Garages and small repair shops need a three-tray tool cart: an open trolley that a mechanic loads with tools and parts, pushes to the job by a handle at one end and leaves standing there. People reach into the trays from every side all day, so the tray edges must be safe for bare hands. The cart works indoors on smooth concrete, among oil and damp rags, and must not rust. One person must steer it in a straight aisle and round benches, and park it without using the hands. It is delivered flat, and the buyer puts it together with ordinary hand tools.

| Need | Target or limit |
|---|---|
| Yearly volume | 20,000 carts |
| Load | 30 kg spread over each tray, all three at once, no lasting bend |
| Tray, inside | at least 700 × 330 mm, sides at least 70 mm high |
| Clear height between trays | at least 200 mm |
| Overall length | at most 1,000 mm |
| Gap it must pass | 550 mm, with the cart at its widest |
| Empty mass | at most 16 kg |
| Height of grip | 750 to 950 mm |
| Finger room behind grip | at least 35 mm |
| Handle load, cart loaded, shared by two hands | 180 N pushing; 450 N up or down |
| Standing across a slope | no tipping at 10° with 30 kg in the top tray only, centred 50 mm above its floor |
| Parking | fully loaded cart stays put on a 2° slope |

---

**What the loads come to**

I size for about a tenth more than the brief: 330 N on each tray, 200 N pushing and 500 N up or down on the handle. The vertical case covers leaning on the loaded cart and lifting its end over a sill.

At 330 N a tray and 15 kg of cart, each wheel carries (990 + 147) / 4 = 284 N. If one wheel lifts on an uneven floor, a diagonal pair carries nearly all of it: 568 N each.

**Trays that are also the frame**

The trays need sides anyway, and a deep side is a good beam. Half a tray's load on one long wall, spanning 746 mm between screws, gives 165 × 746 / 8 = 15,400 N·mm. A wall 88 mm high and 0.7 mm thick has a modulus of 0.7 × 88² / 6 = 903 mm³, so the stress is 17 MPa. The walls need no rails. Four angle posts wrap the corners and tie the walls together.

| Choice | Taken | Alternative | Why it loses |
|---|---|---|---|
| Frame | Trays bolted between four posts | Welded frame | Ships as a box of about 790 × 375 × 726 mm |
| Tray sheet | 0.7 mm | 1.0 mm | Adds 3.7 kg: 18.7 kg, over the limit |
| Wheels | Two swivel, two fixed | Four swivel | Nothing keeps the far end on its track in an aisle |
| Castor centres | 150 mm from the centreline | 110 mm | Tips at about 8° |
| Handle screws | 120 mm apart | 40 mm apart, within the tray's wall | 375 N at each screw on thin sheet, not 125 N |

**Tray sizes and spacing**

Each tray measures 790 × 375 × 88 mm over its walls. The undersides stand 125, 447 and 769 mm above the floor, which leaves 234 mm clear in both gaps.

A 6 mm rim, rolled outward, turns the cut edge toward the wall and stiffens the top of the beam. On the top tray it runs to the corners and passes 3 mm above the post tops. On the lower trays it stops 4 mm short of the posts, so that the posts lie flat on the walls.

The walls stop 1.2 mm short of each corner, which clears the post's 1.2 mm inside radius. The corners stay open and need no weld.

**One post for four corners**

One M6 screw passes through each post flange into each tray. Clamping carries the load: 330 / 8 = 41 N a screw at the upper trays. At the bottom tray, which holds up the posts, it is about 190 / 2 = 95 N, and about 230 N at the handle end when someone leans there.

The upper two trays share a screw height, 51 mm above their undersides. The bottom tray's is 25 mm, so that the post covers its full depth. With equal gaps, the middle screw then falls 13 mm above the post's mid-height. I add a twin 13 mm below, so the post is the same from both ends and can be turned over for the mirrored corners.

The screw rows lie 23 mm from the corner in the side flange and 20 mm in the end flange. A post the wrong way round therefore refuses its first screws.

**Wheels near the walls**

With 30 kg in the top tray, the centre of mass is (15 × 411 + 30 × 820) / 45 = 684 mm up. At worst the swivel wheels trail 27 mm inward, so the half-track is about (150 + 123) / 2 = 136 mm. The cart tips at arctan(136 / 684) = 11°.

This position also suits the thin floor. Each castor plate's edge lies 6 mm from the fold of a long wall, and the wall takes the wheel's load. The wheel stands further in, so the plate's tilt is left to the floor and its rail.

The castors are bought, with 102 mm wheels rated at 70 kg, or 687 N. A 500 N lean at the middle of the loaded cart's handle, while the swivel wheels trail toward the cart's middle, puts (1,137 × 320 + 500 × 776) / 613 / 2 = 613 N on each. If both trail to the same side instead, one can take up to about 690 N, right at its rating; under the brief's 450 N it stays near 660 N. The swivel pair stands at the handle end and carries side brakes. Each pedal lies 67 mm below the tray when released; its raised end, which frees the wheel, lies about 56 mm below.

A rail across the bottom tray's floor joins each castor pair. At worst, under the brief's 450 N, a swivel wheel trailing inward carries 660 N and stands 64 mm in from the wall: 660 × 64 = 42,000 N·mm. A 100 mm strip of the floor has a modulus of only 100 × 0.7² / 6 = 8 mm³, so the stress would pass 5,000 MPa. The rail is 1.5 mm sheet with a rib 8 mm high. Through the inner bolt holes its modulus is about 290 mm³ and its stress about 145 MPa, against a yield of 235 MPa. It lies inside the tray, under the castors' screw heads. The 6 mm of floor between each plate and the fold still passes the load to the wall, and a test must show that it keeps no bend. Each wall takes half the swivel pair's 1,114 N: on a 92 mm strip held at both edges, 557 × 6 / 2 / 7.5 = 220 MPa, and DC01 can yield at 140 MPa. A fuller sum must clear this first, or the rail's ends must turn up and be screwed to the walls.

**A handle on thin posts**

The bar is a 25 mm tube, its axis 60 mm out from the posts and 856 mm above the floor. That leaves 43 mm between bar and rim.

Each arm is 25 × 6 mm flat bar. At its upper hole the stress is 250 × 57 / (18 × 6² / 6) = 132 MPa, against a yield of 235 MPa.

The weaker link is the post's 1.2 mm flange. The long foot brings the pull down to 250 × 60 / 120 = 125 N a screw.

**Making 20,000 a year**

That is 60,000 trays, 80,000 posts and 40,000 floor rails, so press and roll tooling pays.

| Piece | Material | Process | What it asks of the shape |
|---|---|---|---|
| Three trays | DC01 steel, 0.7 mm | Pierced and notched in one common die, rims curled, walls folded, powder coated | One pan, its rims cut shorter on the lower two; 0.8 mm inside radius; 3.5 mm corner reliefs |
| Posts, 4 | S235 steel, 1.2 mm | Strip punched, roll-formed, cut off, powder coated | One section; same holes from both ends |
| Floor rails, 2 | S235 steel, 1.5 mm | Strip with rounded edges punched, roll-formed, cut off, ends deburred, powder coated | One section; 1.5 mm inside radius |
| Handle arms, 2 | S235 flat bar | Pierced, bent and cropped in a small die; upper hole drilled after bending | 8 mm inside radius |
| Handle bar | S235 tube, 2 mm wall | Sawn, welded to the arms, powder coated together | Square ends |

Switching punches off in the common die gives the three hole patterns and the top tray's longer rims. The coat is 80 µm and follows all forming and welding, so it covers the cut edges.

Bought parts are the castors, a printed polyester label for the handle bar, too thin to draw, two polyethylene tube plugs, 22 M6 × 12 and four M6 × 16 screws, 16 M8 × 16 castor screws, and serrated flange nuts for all.

**Putting it together**

1. The factory welds and coats the handle, then presses in the plugs and sticks the label on the bar.
2. The buyer lays the two rails in the bottom tray and bolts the castors under it, through the rails.
3. The posts go on with eight screws, finger-tight.
4. The middle tray goes in with eight more.
5. The top tray takes six.
6. The handle takes the last four, two of which also hold the top tray.
7. The buyer squares the cart on a level floor and tightens everything.

Cross-head screwdrivers in sizes 3 and 4, and 10 and 13 mm spanners, do it all.

**Check against the brief**

| Target | Verdict |
|---|---|
| 20,000 a year | Met by the processes chosen: 240 trays, 320 posts and 160 floor rails a day, over 250 days, suit one press line and one roll-forming line |
| 30 kg on each tray | Upper trays' walls 17 MPa; floor sag, estimated at 3 to 5.5 mm, and lasting bend to be tested |
| Tray inside | Met: 788 × 373 mm, or 768 × 353 mm between the screw tips; sides 79 mm at the lowest place, over the edge of a floor rail |
| Clear height | Met: 234 mm |
| Length | Met: 870 mm |
| 550 mm gap | Met: 456 mm with both swivel wheels turned outward |
| Mass | About 15.0 kg coated, without corner caps; to be checked again with them |
| Grip height | Met: 856 mm |
| Finger room | Met: 43 mm |
| Handle loads | Arms hold; post flange, estimated at 220 MPa under 500 N, tray floor at the swivel castors, with its rail, and racking under a push to be tested; the floor beside the castor plates first to be worked out or changed |
| 10° slope | Met by calculation: 11° |
| Parking on 2° | To be tested |
| Parking without hands | Not shown: a toe must reach the inward pedal too, or the castors need another brake |
| Steering by one person | Two fixed wheels hold the track and two swivel ones turn it; to be tried fully loaded |
| Oil | Open: ordinary rubber swells in it, so the castors must be ordered with oil-resistant tyres |
| Safe edges | Met along the rims; missed at the corners, where rim ends and, on the lower trays, short cut edges are only coated; each corner needs a plastic cap over them, its shape and hold to be worked out; the posts' long edges are only coated too, and need strip with rounded edges |
| Rust protection | Sheet coated, and the tube outside, but little powder gets inside the rolled rims; life to be tested, there above all, and the trays made of zinc-coated sheet if they fail |
| Flat delivery | Missed in part: it ships in pieces, but the stacked trays stand about 260 mm high |
| Hand tools | Met |

**What I accept, and what must change**

- The straight-sided trays don't nest. Stacked, they stand about 260 mm high. Does the buyer take that as flat? Nesting would need sloped walls, and posts to match.
- Dropping the loaded cart, standing it on two diagonal wheels or leaning hard on its handle may leave the 0.7 mm floor dished around the castors. The brief's own loads mustn't, and the floor rails are there for them. They leave 1 kg under the mass limit for the corner caps.
- The rails' ribs cross the bottom tray 8 mm above its floor, so a large flat part rests on them and not on the floor.
- The middle tray has no ledge, and its post slots are 10 mm long. If its screws work loose it can settle 2.5 mm below its nominal height.
- The empty cart tips if someone presses on the handle with more than about 240 N. A lightly loaded cart can tip too, so a label of 150 × 20 mm, on top of the bar at its middle, tells people never to lean on it. Is that enough for the buyer, or must the swivel castors move toward the handle?
- A load at one end of the bar falls mostly on one arm, which yields at about 235 × 108 / 57 = 445 N if the other gives no help.
- A swivel wheel turned outward stands 40 mm beyond the tray's side.
- Both brakes sit on the same side of their wheels, so one pedal faces inward whenever both wheels trail the same way.

To the buyer: the model that follows doesn't yet have the corner caps. I can't release the cart until they are in, the posts' strip and the tyres are changed as above, the sums and tests still open are passed, and you have settled whether the stacked trays count as flat and the label is enough against tipping.

design.py (build123d, millimetres) builds the pieces and their assembly, and ends with product, the parts list, where each made piece names the folder of its shop programs. Its other words: bodies: what moves as one, the first standing still; joins: how the copies of a body hold; joints: a tree, each at 0 in the pose drawn; holds_by: the pair that keeps a setting, or hand, or load; stops: copies that meet at the end of a range; rolls: how it runs on the floor; order: each copy with the way it comes from, and how far; show: about six seconds of the product at work; along: threaded on before the wire is fixed; carries: the load of its use; yearly: how many are made in a year; spec: the ratings, loads, sizes and flows of such a product.

FILE: design.py
"""Three-tray steel tool cart: folded trays bolted between four angle posts, on four castors."""
from math import cos, radians, sin, tan

from build123d import *


# Trays, over the outside of their walls
TRAY_L, TRAY_W, TRAY_H = 790, 375, 88
TRAY_T, TRAY_R = 0.7, 0.8  # sheet and inside bend radius
CURL_D, CURL_ANGLE = 6, 270  # the rim is rolled outward, and its cut edge faces the wall
SLIT = 1.2  # each wall ends this far from the corner, which stays open
RELIEF = 3.5  # bend relief at the floor's corners
CURL_GAP = 4  # between a rolled rim and a post
SEAT_H = 81  # wall height behind a post
UPPER_HOLE_Z, LOWER_HOLE_Z = 51, 25  # screw holes over the underside: for the upper trays, for the bottom tray
PAN_HOLES = (LOWER_HOLE_Z, UPPER_HOLE_Z)  # the middle and the bottom tray are one pan, with both

# Floor rails: one across the bottom tray at each castor pair, under the castors' bolt heads
RAIL_L, RAIL_W, RAIL_H = 370, 100, 8
RAIL_T, RAIL_R = 1.5, 1.5  # sheet and inside bend radius
RAIL_FOOT, RAIL_TOP = 50, 36  # the rib's width at its foot and its top; it stands clear between the bolt heads

# Posts: all four alike, and alike from both ends
POST_L, POST_W = 726, 33
POST_T, POST_R = 1.2, 1.2  # sheet and inside bend radius
HOLE_D, HOLE_END, SLOT_L = 7, 28, 10  # for M6: a hole at each end, and a pair of slots at mid height
SIDE_ROW, END_ROW = 23, 20  # from the corner; they differ, so that a post turned the wrong way doesn't take the trays' screws

# Handle
BAR_D, BAR_L = 25, 380
BAR_WALL = 2
ARM_W, ARM_T, ARM_R = 25, 6, 8  # stock flat bar, and its inside bend radius
ARM_SLOPE, ARM_REACH = 21, 60  # degrees over the level; from the post's face to the bar's axis
KNEE_Z, FOOT_Z = 14, 132  # the arm's foot, over and under its upper screw
ARM_PITCH = 120  # down to its second screw, far enough to spare the post's thin flange
CAP_HEAD, CAP_R = 4, 1.6  # bought insert for 25 mm round tube
CAP_DEEP, CAP_SKIN, RIB_H, RIB_T, RIB_PITCH = 13, 1.6, 1.2, 0.9, 2.8  # its ribbed sleeve
RIB_TIGHT = 0.08  # the ribs are drawn folded, as fitted; free, they grip any wall from 1 to 2.5

# Castors, bought: 4 in wheels under the standard 2-3/8 x 3-5/8 in plate, holes on 1-3/4 x 3 in
CASTOR_H, CASTOR_X = 125, 320
CASTOR_Y = 150  # each plate's edge and outer bolts lie at the foot of a long wall, which takes the wheel's load and knocks
BOLT_X, BOLT_Y, BOLT_HOLE = 76, 44.5, 9
PLATE_L, PLATE_W, PLATE_R, FORK_T = 92, 60, 6, 2.5
WHEEL_D, WHEEL_W, TREAD_R, RIM_D, RIM_R, WEB_W = 102, 25, 9.5, 74, 2.5, 14
HUB_D, HUB_L, AXLE_D, AXLE_HEAD, AXLE_TIP, PLAY = 26, 30, 8, 5.3, 1.5, 0.2
LEG_W, LEG_END, LEG_UNDER = 46, 29, 17  # fixed leg: width, length of its oval end, reach under the axle
TOE_R, TOE_ARC, TRAIL = 12, 140, 27  # swivel leg's end round the axle; axle behind the king pin
RACE_D, RACE_H, KING_D, SHOULDER_Z = 56, 10, 12, -28
# Side brake: a rocker on the swivel wheel's axle, low enough for a toe to get over it under the tray
PEDAL_L, PEDAL_H, PEDAL_T, STEP_L, STEP_W = 64, 14, 2.5, 18, 10  # the rocker, and the step at each end
PEDAL_SWING, CAM_RISE = 20, 1.2  # as it turns, a face cam under the axle nut drives it toward the wheel
SHOE_X, SHOE_L, SHOE_GAP = -41, 6, 0.4  # its shoe, clear of the tyre's side when released

# Fasteners, bought: pan head screws and serrated flange nuts
M6 = dict(d=6, pitch=1, pan=12, head=4.6, af=10, nut=6, flange=14.2, edge=1.1)
M8 = dict(d=8, pitch=1.25, pan=16, head=6, af=13, nut=8, flange=17.9, edge=1.2)
CROSS_W = 1.2
SCREW_L, HANDLE_SCREW_L, BOLT_L = 12, 16, 16

# Places that follow from the sizes
FRAME_X, FRAME_Y = TRAY_L / 2 + POST_T, TRAY_W / 2 + POST_T  # the posts' outer faces
SCREW_X, SCREW_Y = FRAME_X - SIDE_ROW, FRAME_Y - END_ROW
SLOT_PITCH = UPPER_HOLE_Z - LOWER_HOLE_Z
POST_Z = CASTOR_H + LOWER_HOLE_Z - HOLE_END
LEVELS = [POST_Z + HOLE_END, POST_Z + (POST_L + SLOT_PITCH) / 2, POST_Z + POST_L - HOLE_END]
SHORT_CURL = POST_W - POST_T + CURL_GAP  # where the lower trays' rims end, from the corner
ARM_L = (ARM_REACH - ARM_T / 2) / cos(radians(ARM_SLOPE)) - BAR_D / 2  # from knee to bar
BAR_X = -FRAME_X - ARM_REACH
BAR_Z = LEVELS[2] + KNEE_Z + (ARM_REACH - ARM_T / 2) * tan(radians(ARM_SLOPE))
AXLE_Z = WHEEL_D / 2 - CASTOR_H
FORK_W = HUB_L + 2 * FORK_T
UP = (Align.CENTER, Align.CENTER, Align.MIN)
DOWN = (Align.CENTER, Align.CENTER, Align.MAX)


def tray_section(span):
    """Floor, two walls and their rolled rims."""
    bend_r, curl_r = TRAY_R + TRAY_T, CURL_D / 2
    wall, rim_z = span / 2 - TRAY_T, TRAY_H - curl_r
    with BuildSketch() as section:
        with BuildLine():
            FilletPolyline((0, 0), (span / 2, 0), (span / 2, rim_z), radius=bend_r)
            FilletPolyline((0, TRAY_T), (wall, TRAY_T), (wall, rim_z), radius=TRAY_R)
            outer = CenterArc((wall + curl_r, rim_z), curl_r, 180, -CURL_ANGLE)
            inner = CenterArc((wall + curl_r, rim_z), curl_r - TRAY_T, 180, -CURL_ANGLE)
            Line(outer @ 1, inner @ 1)
            Line((0, 0), (0, TRAY_T))
        make_face()
        mirror(about=Plane.YZ)
    return section.sketch


def folded_tray(hole_heights, between_posts):
    long_walls, end_walls = tray_section(TRAY_W), tray_section(TRAY_L)
    with BuildPart() as tray:
        with BuildSketch(Plane.YZ):
            add(long_walls)
        extrude(amount=TRAY_L / 2 - SLIT, both=True)
        with BuildSketch(Plane.XZ):
            add(end_walls)
        extrude(amount=TRAY_W / 2 - SLIT, both=True)
        with GridLocations(TRAY_L, TRAY_W, 2, 2):
            Box(2 * RELIEF, 2 * RELIEF, RELIEF, align=UP, mode=Mode.SUBTRACT)
            if between_posts:  # flat seats for the posts
                with Locations((0, 0, SEAT_H)):
                    Box(2 * SHORT_CURL, 2 * SHORT_CURL, TRAY_H, align=UP, mode=Mode.SUBTRACT)
        for plane, place in ((Plane.XZ, SCREW_X), (Plane.YZ, SCREW_Y)):
            with BuildSketch(plane):
                with Locations(*[(0, z) for z in hole_heights]), GridLocations(2 * place, 0, 2, 1):
                    Circle(HOLE_D / 2)
            extrude(amount=TRAY_L, both=True, mode=Mode.SUBTRACT)
    return tray.part


def make_top_tray():
    return folded_tray([UPPER_HOLE_Z], between_posts=False)


def make_middle_tray():
    return folded_tray(PAN_HOLES, between_posts=True)


def make_bottom_tray():
    pan = make_middle_tray()
    with BuildPart() as tray:
        add(pan)
        with GridLocations(2 * CASTOR_X, 2 * CASTOR_Y, 2, 2):
            with GridLocations(BOLT_X, BOLT_Y, 2, 2):  # the castors' plate pattern
                Hole(BOLT_HOLE / 2)
    return tray.part


def make_floor_rail():
    """Lies on z = 0 across the tray, with its rib upward between the castors' bolts."""
    low, high = RAIL_T / 2, RAIL_H - RAIL_T / 2
    edge, foot, top = RAIL_W / 2, RAIL_FOOT / 2, RAIL_TOP / 2
    with BuildPart() as rail:
        with BuildSketch(Plane.XZ):
            with BuildLine():
                FilletPolyline((-edge, low), (-foot, low), (-top, high), (top, high), (foot, low), (edge, low),
                               radius=RAIL_R + RAIL_T / 2)
            trace(line_width=RAIL_T)
        extrude(amount=RAIL_L / 2, both=True)
        with GridLocations(0, 2 * CASTOR_Y, 1, 2):
            with GridLocations(BOLT_X, BOLT_Y, 2, 2):
                Hole(BOLT_HOLE / 2)
    return rail.part


def make_post():
    """Stands on z = 0 with its outer corner on the z axis, its side flange along +x and its end flange along +y."""
    with BuildPart() as post:
        with BuildSketch():
            with BuildLine():
                FilletPolyline((POST_W, 0), (0, 0), (0, POST_W), radius=POST_R + POST_T)
                FilletPolyline((POST_W, POST_T), (POST_T, POST_T), (POST_T, POST_W), radius=POST_R)
                Line((POST_W, 0), (POST_W, POST_T))
                Line((0, POST_W), (POST_T, POST_W))
            make_face()
        extrude(amount=POST_L)
        for flange, row in ((Plane.XZ, SIDE_ROW), (Plane.YZ, END_ROW)):
            with BuildSketch(flange), Locations((row, POST_L / 2)):
                with GridLocations(0, POST_L - 2 * HOLE_END, 1, 2):
                    Circle(HOLE_D / 2)
                with GridLocations(0, SLOT_PITCH, 1, 2):
                    SlotOverall(SLOT_L, HOLE_D, rotation=90)
        with BuildSketch(Plane.YZ), Locations((END_ROW, POST_L / 2)):  # for the handle's second screw, at both ends
            with GridLocations(0, POST_L - 2 * (HOLE_END + ARM_PITCH), 1, 2):
                Circle(HOLE_D / 2)
        extrude(amount=POST_T, both=True, mode=Mode.SUBTRACT)
    return post.part


def make_handle_arm():
    """Bent flat bar; the origin is its upper screw hole, on the face that lies on the post."""
    knee = Vector(-ARM_T / 2, KNEE_Z)
    tip = knee + Vector(-cos(radians(ARM_SLOPE)), sin(radians(ARM_SLOPE))) * ARM_L
    with BuildPart() as arm:
        with BuildSketch(Plane.XZ):
            with BuildLine():
                FilletPolyline((knee.X, -FOOT_Z), knee, tip, radius=ARM_R + ARM_T / 2)
            trace(line_width=ARM_T)
        extrude(amount=ARM_W / 2, both=True)
        with BuildSketch(Plane.YZ):
            with Locations((0, 0), (0, -ARM_PITCH)):
                Circle(HOLE_D / 2)
        extrude(amount=-ARM_T, mode=Mode.SUBTRACT)
    return arm.part


def make_handle_bar():
    with BuildPart() as bar:
        with BuildSketch(Plane.XZ):
            Circle(BAR_D / 2)
            Circle(BAR_D / 2 - BAR_WALL, mode=Mode.SUBTRACT)
        extrude(amount=BAR_L / 2, both=True)
    return bar.part


def make_end_cap():
    bore_r = BAR_D / 2 - BAR_WALL
    with BuildPart() as cap:
        Cylinder(BAR_D / 2, CAP_HEAD, align=UP)
        fillet(cap.edges().sort_by(Axis.Z)[-1], CAP_R)
        Cylinder(bore_r - RIB_H, CAP_DEEP, align=DOWN)
        with Locations(*[(0, 0, -RIB_PITCH * k) for k in range(1, 5)]):
            Cylinder(bore_r + RIB_TIGHT / 2, RIB_T, align=UP)
        Cylinder(bore_r - RIB_H - CAP_SKIN, CAP_DEEP, align=DOWN, mode=Mode.SUBTRACT)
    return cap.part


def make_wheel():
    with BuildPart() as wheel:
        with BuildSketch():
            with Locations((WHEEL_D / 4, 0)):
                Rectangle(WHEEL_D / 2, WEB_W)
            with Locations(((WHEEL_D + RIM_D) / 4, 0)):
                Rectangle((WHEEL_D - RIM_D) / 2, WHEEL_W)
            fillet(vertices().group_by(Axis.X)[1], RIM_R)
            fillet(vertices().group_by(Axis.X)[-1], TREAD_R)
            Rectangle(HUB_D / 2, HUB_L - 2 * PLAY, align=(Align.MIN, Align.CENTER))
            Rectangle(AXLE_D + PLAY, HUB_L, mode=Mode.SUBTRACT)
        revolve(axis=Axis.Y)
    return wheel.part


def castor_plate():
    with BuildPart() as plate:
        with BuildSketch():
            RectangleRounded(PLATE_L, PLATE_W, PLATE_R)
            with GridLocations(BOLT_X, BOLT_Y, 2, 2):
                Circle(BOLT_HOLE / 2, mode=Mode.SUBTRACT)
        extrude(amount=-FORK_T)
    return plate.part


def castor_axle(brake_room=0):
    """The axle bolt with its head toward -y and its nut toward +y."""
    with BuildPart() as axle:
        with BuildSketch(Plane.XZ.offset(FORK_W / 2), Plane.XZ.offset(-FORK_W / 2 - brake_room - AXLE_HEAD)):
            RegularPolygon(M8["af"] / 2, 6, major_radius=False)
        extrude(amount=AXLE_HEAD)
        with Locations((0, brake_room / 2, 0)):
            Cylinder(AXLE_D / 2, FORK_W + brake_room + 2 * (AXLE_HEAD + AXLE_TIP), rotation=(90, 0, 0))
    return axle.part


def make_fixed_bracket():
    plate, axle = castor_plate(), castor_axle()
    with BuildPart() as bracket:
        with BuildSketch(Plane.XZ.offset(HUB_L / 2)):
            with BuildLine():
                shoulder = AXLE_Z - LEG_UNDER + LEG_END
                Polyline((-LEG_W / 2, shoulder), (-LEG_W / 2, 0), (LEG_W / 2, 0), (LEG_W / 2, shoulder))
                EllipticalCenterArc((0, shoulder), LEG_W / 2, LEG_END, start_angle=180, arc_size=180)
            make_face()
        extrude(amount=FORK_T)
        mirror(about=Plane.XZ)
        add(plate)
        with Locations((0, 0, AXLE_Z)):
            add(axle)
    return bracket.part


def make_swivel_plate():
    plate = castor_plate()
    with BuildPart() as top:
        add(plate)
        with Locations((0, 0, -FORK_T)):  # upper ball race and king pin
            Cylinder(RACE_D / 2, RACE_H / 2 - PLAY, align=DOWN)
            Cylinder(KING_D / 2, RACE_H + FORK_T + PLAY, align=DOWN)
        with Locations((0, 0, -2 * FORK_T - RACE_H - PLAY)):
            Cylinder(KING_D, FORK_T, align=DOWN)
    return top.part


def make_swivel_fork():
    crown, nose, axle = -FORK_T - RACE_H, -RACE_D / 2, castor_axle(CAM_RISE + PLAY + PEDAL_T)
    plan = (PLATE_L / 2, 0), (nose + FORK_W / 2, 0)
    with BuildPart() as fork:
        with BuildSketch(Plane.XZ):  # the legs sweep back from the nose to the axle
            with BuildLine():
                toe = CenterArc((TRAIL, AXLE_Z), TOE_R, 360 - TOE_ARC, TOE_ARC)
                Polyline(toe @ 1, (TRAIL + TOE_R / 2, SHOULDER_Z), (-nose, crown), (nose, crown), (nose, crown - RACE_H))
                TangentArc(toe @ 0, (nose, crown - RACE_H), tangent=-(toe % 0))
            make_face()
        extrude(amount=FORK_W / 2, both=True)
        with BuildSketch(Plane.XY.offset(crown)):  # the sheet wraps round the nose
            SlotCenterPoint(*plan, FORK_W)
        extrude(amount=-CASTOR_H, mode=Mode.INTERSECT)
        with BuildSketch(Plane.XY.offset(crown - FORK_T)):
            SlotCenterPoint(*plan, HUB_L)
        extrude(amount=-CASTOR_H, mode=Mode.SUBTRACT)
        with Locations((0, 0, crown)):  # lower ball race
            Cylinder(RACE_D / 2, RACE_H / 2, align=UP)
        Hole((KING_D + PLAY) / 2, depth=2 * RACE_H)
        with Locations((TRAIL, 0, AXLE_Z)):
            add(axle)
    return fork.part


def make_brake_pedal():
    """Rocks about the axle at the origin, outside the fork's leg, and presses its shoe into the side of the tyre."""
    inner = FORK_W / 2 + CAM_RISE + PLAY
    face = Plane.XZ.offset(-inner - PEDAL_T)
    with BuildPart() as pedal:
        with BuildSketch(face):
            Rectangle(PEDAL_L, PEDAL_H)
            Rectangle(-SHOE_X, SHOE_L, align=(Align.MAX, Align.CENTER))
            Circle((AXLE_D + PLAY) / 2, mode=Mode.SUBTRACT)
        extrude(amount=PEDAL_T)
        with BuildSketch(face), Locations((0, (PEDAL_H - PEDAL_T) / 2)), GridLocations(PEDAL_L - STEP_L, 0, 2, 1):
            Rectangle(STEP_L, PEDAL_T)
        extrude(amount=-STEP_W)
        with BuildSketch(face), Locations((SHOE_X, 0)):
            Rectangle(PEDAL_T, SHOE_L)
        extrude(amount=inner + PEDAL_T - WHEEL_W / 2 - SHOE_GAP)
    return pedal.part


def pan_screw(size, length):
    with BuildPart() as screw:
        Cylinder(size["pan"] / 2, size["head"], align=UP)
        fillet(screw.edges().sort_by(Axis.Z)[-1], size["d"] / 2)
        Cylinder(size["d"] / 2, length, align=DOWN)
        with BuildSketch(Plane.XY.offset(size["head"])):  # cross recess
            Rectangle(size["d"], CROSS_W)
            Rectangle(CROSS_W, size["d"])
        extrude(amount=-size["head"] / 2, mode=Mode.SUBTRACT)
    return screw.part


def make_frame_screw():
    return pan_screw(M6, SCREW_L)


def make_handle_screw():
    return pan_screw(M6, HANDLE_SCREW_L)


def make_castor_bolt():
    return pan_screw(M8, BOLT_L)


def make_flange_nut(size):
    """The teeth under its flange are left off"""
    with BuildPart() as nut:
        with BuildSketch():
            RegularPolygon(size["af"] / 2, 6, major_radius=False)
        extrude(amount=size["nut"])
        Cylinder(size["flange"] / 2, size["edge"], align=UP)
        Hole(size["d"] / 2)
    return nut.part


# Screw seats on the posts' outer faces, z outward: front, back, far end and handle end, each from the bottom up
SIDES = (-1, 1)
SEATS = [Plane((s * SCREW_X, n * FRAME_Y, z), (0, 0, 1), (0, n, 0)) for n in SIDES for z in LEVELS for s in SIDES]
SEATS += [Plane((n * FRAME_X, s * SCREW_Y, z), (0, 0, 1), (n, 0, 0)) for n in (1, -1) for z in LEVELS for s in SIDES]
SEATS += [Plane((-FRAME_X, s * SCREW_Y, LEVELS[2] - ARM_PITCH), (0, 0, 1), (-1, 0, 0)) for s in SIDES]  # the arms' second screws
SWIVELS = [(-CASTOR_X, s * CASTOR_Y, CASTOR_H) for s in SIDES]  # at the handle end
FIXED = [(CASTOR_X, s * CASTOR_Y, CASTOR_H) for s in SIDES]
AXLES = [(x + TRAIL, y, z + AXLE_Z) for x, y, z in SWIVELS] + [(x, y, z + AXLE_Z) for x, y, z in FIXED]

if __name__ == "__main__":
    post, arm, cap, wheel = make_post(), make_handle_arm(), make_end_cap(), make_wheel()
    rail = make_floor_rail()
    plate, fork, pedal, bracket = make_swivel_plate(), make_swivel_fork(), make_brake_pedal(), make_fixed_bracket()
    screw, handle_screw, bolt = make_frame_screw(), make_handle_screw(), make_castor_bolt()
    nut, castor_nut = make_flange_nut(M6), make_flange_nut(M8)
    seats = [seat.location for seat in SEATS]
    inside = [seat * Location((0, 0, -POST_T - TRAY_T), (180, 0, 0)) for seat in seats[:-2]]
    inside += [seat * Location((0, 0, -POST_T), (180, 0, 0)) for seat in seats[-2:]]
    bolts = [Location(at) * hole for at in SWIVELS + FIXED for hole in GridLocations(BOLT_X, BOLT_Y, 2, 2)]
    assembly = Compound(children=[
        Location((0, 0, LEVELS[0] - LOWER_HOLE_Z)) * make_bottom_tray(),  # Bottom tray-1
        Location((0, 0, LEVELS[1] - UPPER_HOLE_Z)) * make_middle_tray(),  # Middle tray-1
        Location((0, 0, LEVELS[2] - UPPER_HOLE_Z)) * make_top_tray(),  # Top tray-1
        Location((FRAME_X, -FRAME_Y, POST_Z + POST_L), (0, 180, 0)) * post,  # Post-1
        Location((FRAME_X, FRAME_Y, POST_Z), (0, 0, 180)) * post,  # Post-2
        Location((-FRAME_X, -FRAME_Y, POST_Z)) * post,  # Post-3
        Location((-FRAME_X, FRAME_Y, POST_Z + POST_L), (180, 0, 0)) * post,  # Post-4
        *[Location((s * CASTOR_X, 0, CASTOR_H + TRAY_T)) * rail for s in SIDES],  # Floor rail
        *[Location((-FRAME_X, s * SCREW_Y, LEVELS[2])) * arm for s in SIDES],  # Handle arm
        Location((BAR_X, 0, BAR_Z)) * make_handle_bar(),  # Handle bar-1
        *[Location((BAR_X, s * BAR_L / 2, BAR_Z), (-90 * s, 0, 0)) * cap for s in SIDES],  # End cap
        *[seat * screw for seat in seats[:-4]],  # Frame screw
        *[seat * Location((0, 0, ARM_T)) * handle_screw for seat in seats[-4:]],  # Handle screw
        *[at * nut for at in inside],  # Frame nut
        *[Location(at) * plate for at in SWIVELS],  # Swivel plate
        *[Location(at) * fork for at in SWIVELS],  # Swivel fork
        *[Location(at) * wheel for at in AXLES[:2]],  # Swivel wheel
        *[Location(at) * pedal for at in AXLES[:2]],  # Brake pedal
        *[Location(at) * bracket for at in FIXED],  # Fixed bracket
        *[Location(at) * wheel for at in AXLES[2:]],  # Fixed wheel
        *[at * Location((0, 0, TRAY_T + RAIL_T)) * bolt for at in bolts],  # Castor bolt
        *[at * Location((0, 0, -FORK_T), (180, 0, 0)) * castor_nut for at in bolts],  # Castor nut
    ])


def put(piece, numbers, way, travel):
    return {"put": [f"{piece}-{n}" for n in numbers], "from": list(way), "travel": travel}


def bolt_on(first):
    """Two screws from outside, at this seat and the next, then their nuts from inside."""
    pair, out = (first + 1, first + 2), SEATS[first].z_dir
    plain = len(SEATS) - 4  # the last four seats carry the handle
    screws = ("Frame screw", pair) if first < plain else ("Handle screw", [n - plain for n in pair])
    return [put(*screws, out, 30), put("Frame nut", pair, -out, 14)]


def bolt_tray(level):
    return [step for wall in range(4) for step in bolt_on(6 * wall + 2 * level)]


def flange_nut(size, grams):
    thread = {"male": False, "d": size["d"], "pitch": size["pitch"], "from": [0, 0, 0], "to": [0, 0, size["nut"]]}
    return {"bought": f"serrated flange nut M{size['d']}, class 8, zinc plated, DIN 6923", **ZINC, "grams": grams, "threads": [thread]}


GREEN = "#0b6b52 paint"
SWIVEL = "swivel castor with side brake, 102 x 25 rubber, plate 92 x 60, 70 kg"

RIGID = "fixed castor, 102 x 25 rubber, plate 92 x 60, 70 kg"
ZINC = {"material": "zinc steel", "finish": "zinc steel"}
TYRE = {"material": "rubber", "finish": "black rubber", "grams": 160}  # a rubber tread on a polypropylene core
BOTH, SIXTEEN = (1, 2), range(1, 17)

product = {
    "name": "Three-tray tool cart",
    "yearly": 20000,
    "pieces": {
        "Top tray": {"folder": "top_tray", "material": "steel DC01", "finish": GREEN},
        "Middle tray": {"folder": "middle_tray", "material": "steel DC01", "finish": GREEN},
        "Bottom tray": {"folder": "bottom_tray", "material": "steel DC01", "finish": GREEN},
        "Post": {"folder": "post", "material": "mild steel S235", "finish": GREEN},
        "Floor rail": {"folder": "floor_rail", "material": "mild steel S235", "finish": GREEN},
        "Handle arm": {"folder": "handle_arm", "material": "mild steel S235", "finish": GREEN},
        "Handle bar": {"folder": "handle_bar", "material": "mild steel S235", "finish": GREEN},
        "End cap": {"bought": "tube end plug or cap, plug for tube dia. 25 x 1-2.5", "material": "polyethylene", "finish": "black plastic", "grams": 3},
        "Frame screw": {"bought": "ISO7045 M6x12", "finish": "zinc steel"},
        "Handle screw": {"bought": "ISO7045 M6x16", "finish": "zinc steel"},
        "Frame nut": flange_nut(M6, 3.8),
        "Swivel plate": {"bought": SWIVEL, **ZINC, "grams": 140},
        "Swivel fork": {"bought": SWIVEL, **ZINC, "grams": 190},
        "Swivel wheel": {"bought": SWIVEL, **TYRE},
        "Brake pedal": {"bought": SWIVEL, **ZINC, "grams": 30},
        "Fixed bracket": {"bought": RIGID, **ZINC, "grams": 260},
        "Fixed wheel": {"bought": RIGID, **TYRE},
        "Castor bolt": {"bought": "ISO7045 M8x16", "finish": "zinc steel"},
        "Castor nut": flange_nut(M8, 7.9),
    },
    "bodies": {
        "frame": ["Bottom tray-1"],
        **{f"fork {n}": [f"Swivel fork-{n}"] for n in BOTH},
        **{f"pedal {n}": [f"Brake pedal-{n}"] for n in BOTH},
        **{f"swivel wheel {n}": [f"Swivel wheel-{n}"] for n in BOTH},
        **{f"fixed wheel {n}": [f"Fixed wheel-{n}"] for n in BOTH},
    },
    "joins": [
        *[[f"Handle arm-{n}", "Handle bar-1", "weld"] for n in BOTH],  # MIG fillets over and under each arm
        *[[f"End cap-{n}", "Handle bar-1", "press"] for n in BOTH],
    ],

    "joints": [joint for n in BOTH for joint in (
        {"name": f"swivel {n}", "type": "hinge", "on": "frame", "moves": f"fork {n}", "at": SWIVELS[n - 1], "axis": [0, 0, 1]},
        {"name": f"swivel wheel {n}", "type": "hinge", "on": f"fork {n}", "moves": f"swivel wheel {n}", "at": AXLES[n - 1], "axis": [0, 1, 0]},
        {"name": f"fixed wheel {n}", "type": "hinge", "on": "frame", "moves": f"fixed wheel {n}", "at": AXLES[n + 1], "axis": [0, 1, 0]},
        {"name": f"brake {n}", "type": "screw", "on": f"fork {n}", "moves": f"pedal {n}", "at": AXLES[n - 1], "axis": [0, -1, 0],
         "pitch": CAM_RISE * 360 / PEDAL_SWING, "range": [0, PEDAL_SWING],
         "holds_by": [f"Brake pedal-{n}", f"Swivel fork-{n}"]},  # the cam and its detents lie inside the unit
    )],
    "stops": [{"joint": f"brake {n}", "at": PEDAL_SWING, "between": [f"Brake pedal-{n}", f"Swivel wheel-{n}"]} for n in BOTH],
    "rolls": {"along": [1, 0, 0], "wheels": [[f"{kind.lower()} wheel {n}", f"{kind} wheel-{n}"] for kind in ("Swivel", "Fixed") for n in BOTH]},
    "order": [
        {"group": "handle", "steps": [
            {"put": ["Handle bar-1"]},
            put("Handle arm", BOTH, (1, 0, 0), 30),
            put("End cap", [1], (0, -1, 0), 30),  # after the welded handle is coated
            put("End cap", [2], (0, 1, 0), 30),
        ]},
        {"put": ["Bottom tray-1"]},
        put("Floor rail", BOTH, (0, 0, 1), 110),
        *[{"put": [f"{part}-{n}" for part in ("Swivel plate", "Swivel fork", "Swivel wheel", "Brake pedal")], "from": [0, 0, -1], "travel": 30} for n in BOTH],
        *[{"put": [f"Fixed bracket-{n}", f"Fixed wheel-{n}"], "from": [0, 0, -1], "travel": 30} for n in BOTH],
        put("Castor bolt", SIXTEEN, (0, 0, 1), 110),
        *[{"put": [f"Castor nut-{n}" for n in SIXTEEN[first::2]], "path": [[0, 0, -13], [0, 25 * side, 0], [0, 0, -130]]}
          for first, side in enumerate(SIDES)],
        put("Post", (1, 2), (1, 0, 0), 50),
        put("Post", (3, 4), (-1, 0, 0), 50),
        *bolt_tray(0),
        put("Middle tray", [1], (0, 0, 1), 420),
        *bolt_tray(1),
        put("Top tray", [1], (0, 0, 1), 100),
        {"put": ["@handle"], "from": [-1, 0, 0], "travel": 40},
        *bolt_tray(2),
        *bolt_on(len(SEATS) - 2),
    ],
    "show": [
        {"move": {"roll": -600}, "seconds": 3},
        {"move": {"roll": -520, "swivel 1": -180, "swivel 2": -180}, "seconds": 2},
        {"move": {"brake 1": PEDAL_SWING, "brake 2": PEDAL_SWING}, "seconds": 1},
    ],
    "carries": [{"on": [f"{tray} tray-1"], "newtons": 330} for tray in ("Top", "Middle", "Bottom")],  # 100 kg in all, spread evenly over the floors
    "spec": {"size": [865, 390, None], "grams": 14510,
             "loads": [{"on": "Handle bar-1", "newtons": 200, "way": [1, 0, 0]},  # pushing
                       {"on": "Handle bar-1", "newtons": 500, "way": [0, 0, -1]}]},  # leaning on the loaded cart; lifting its end takes 460
}
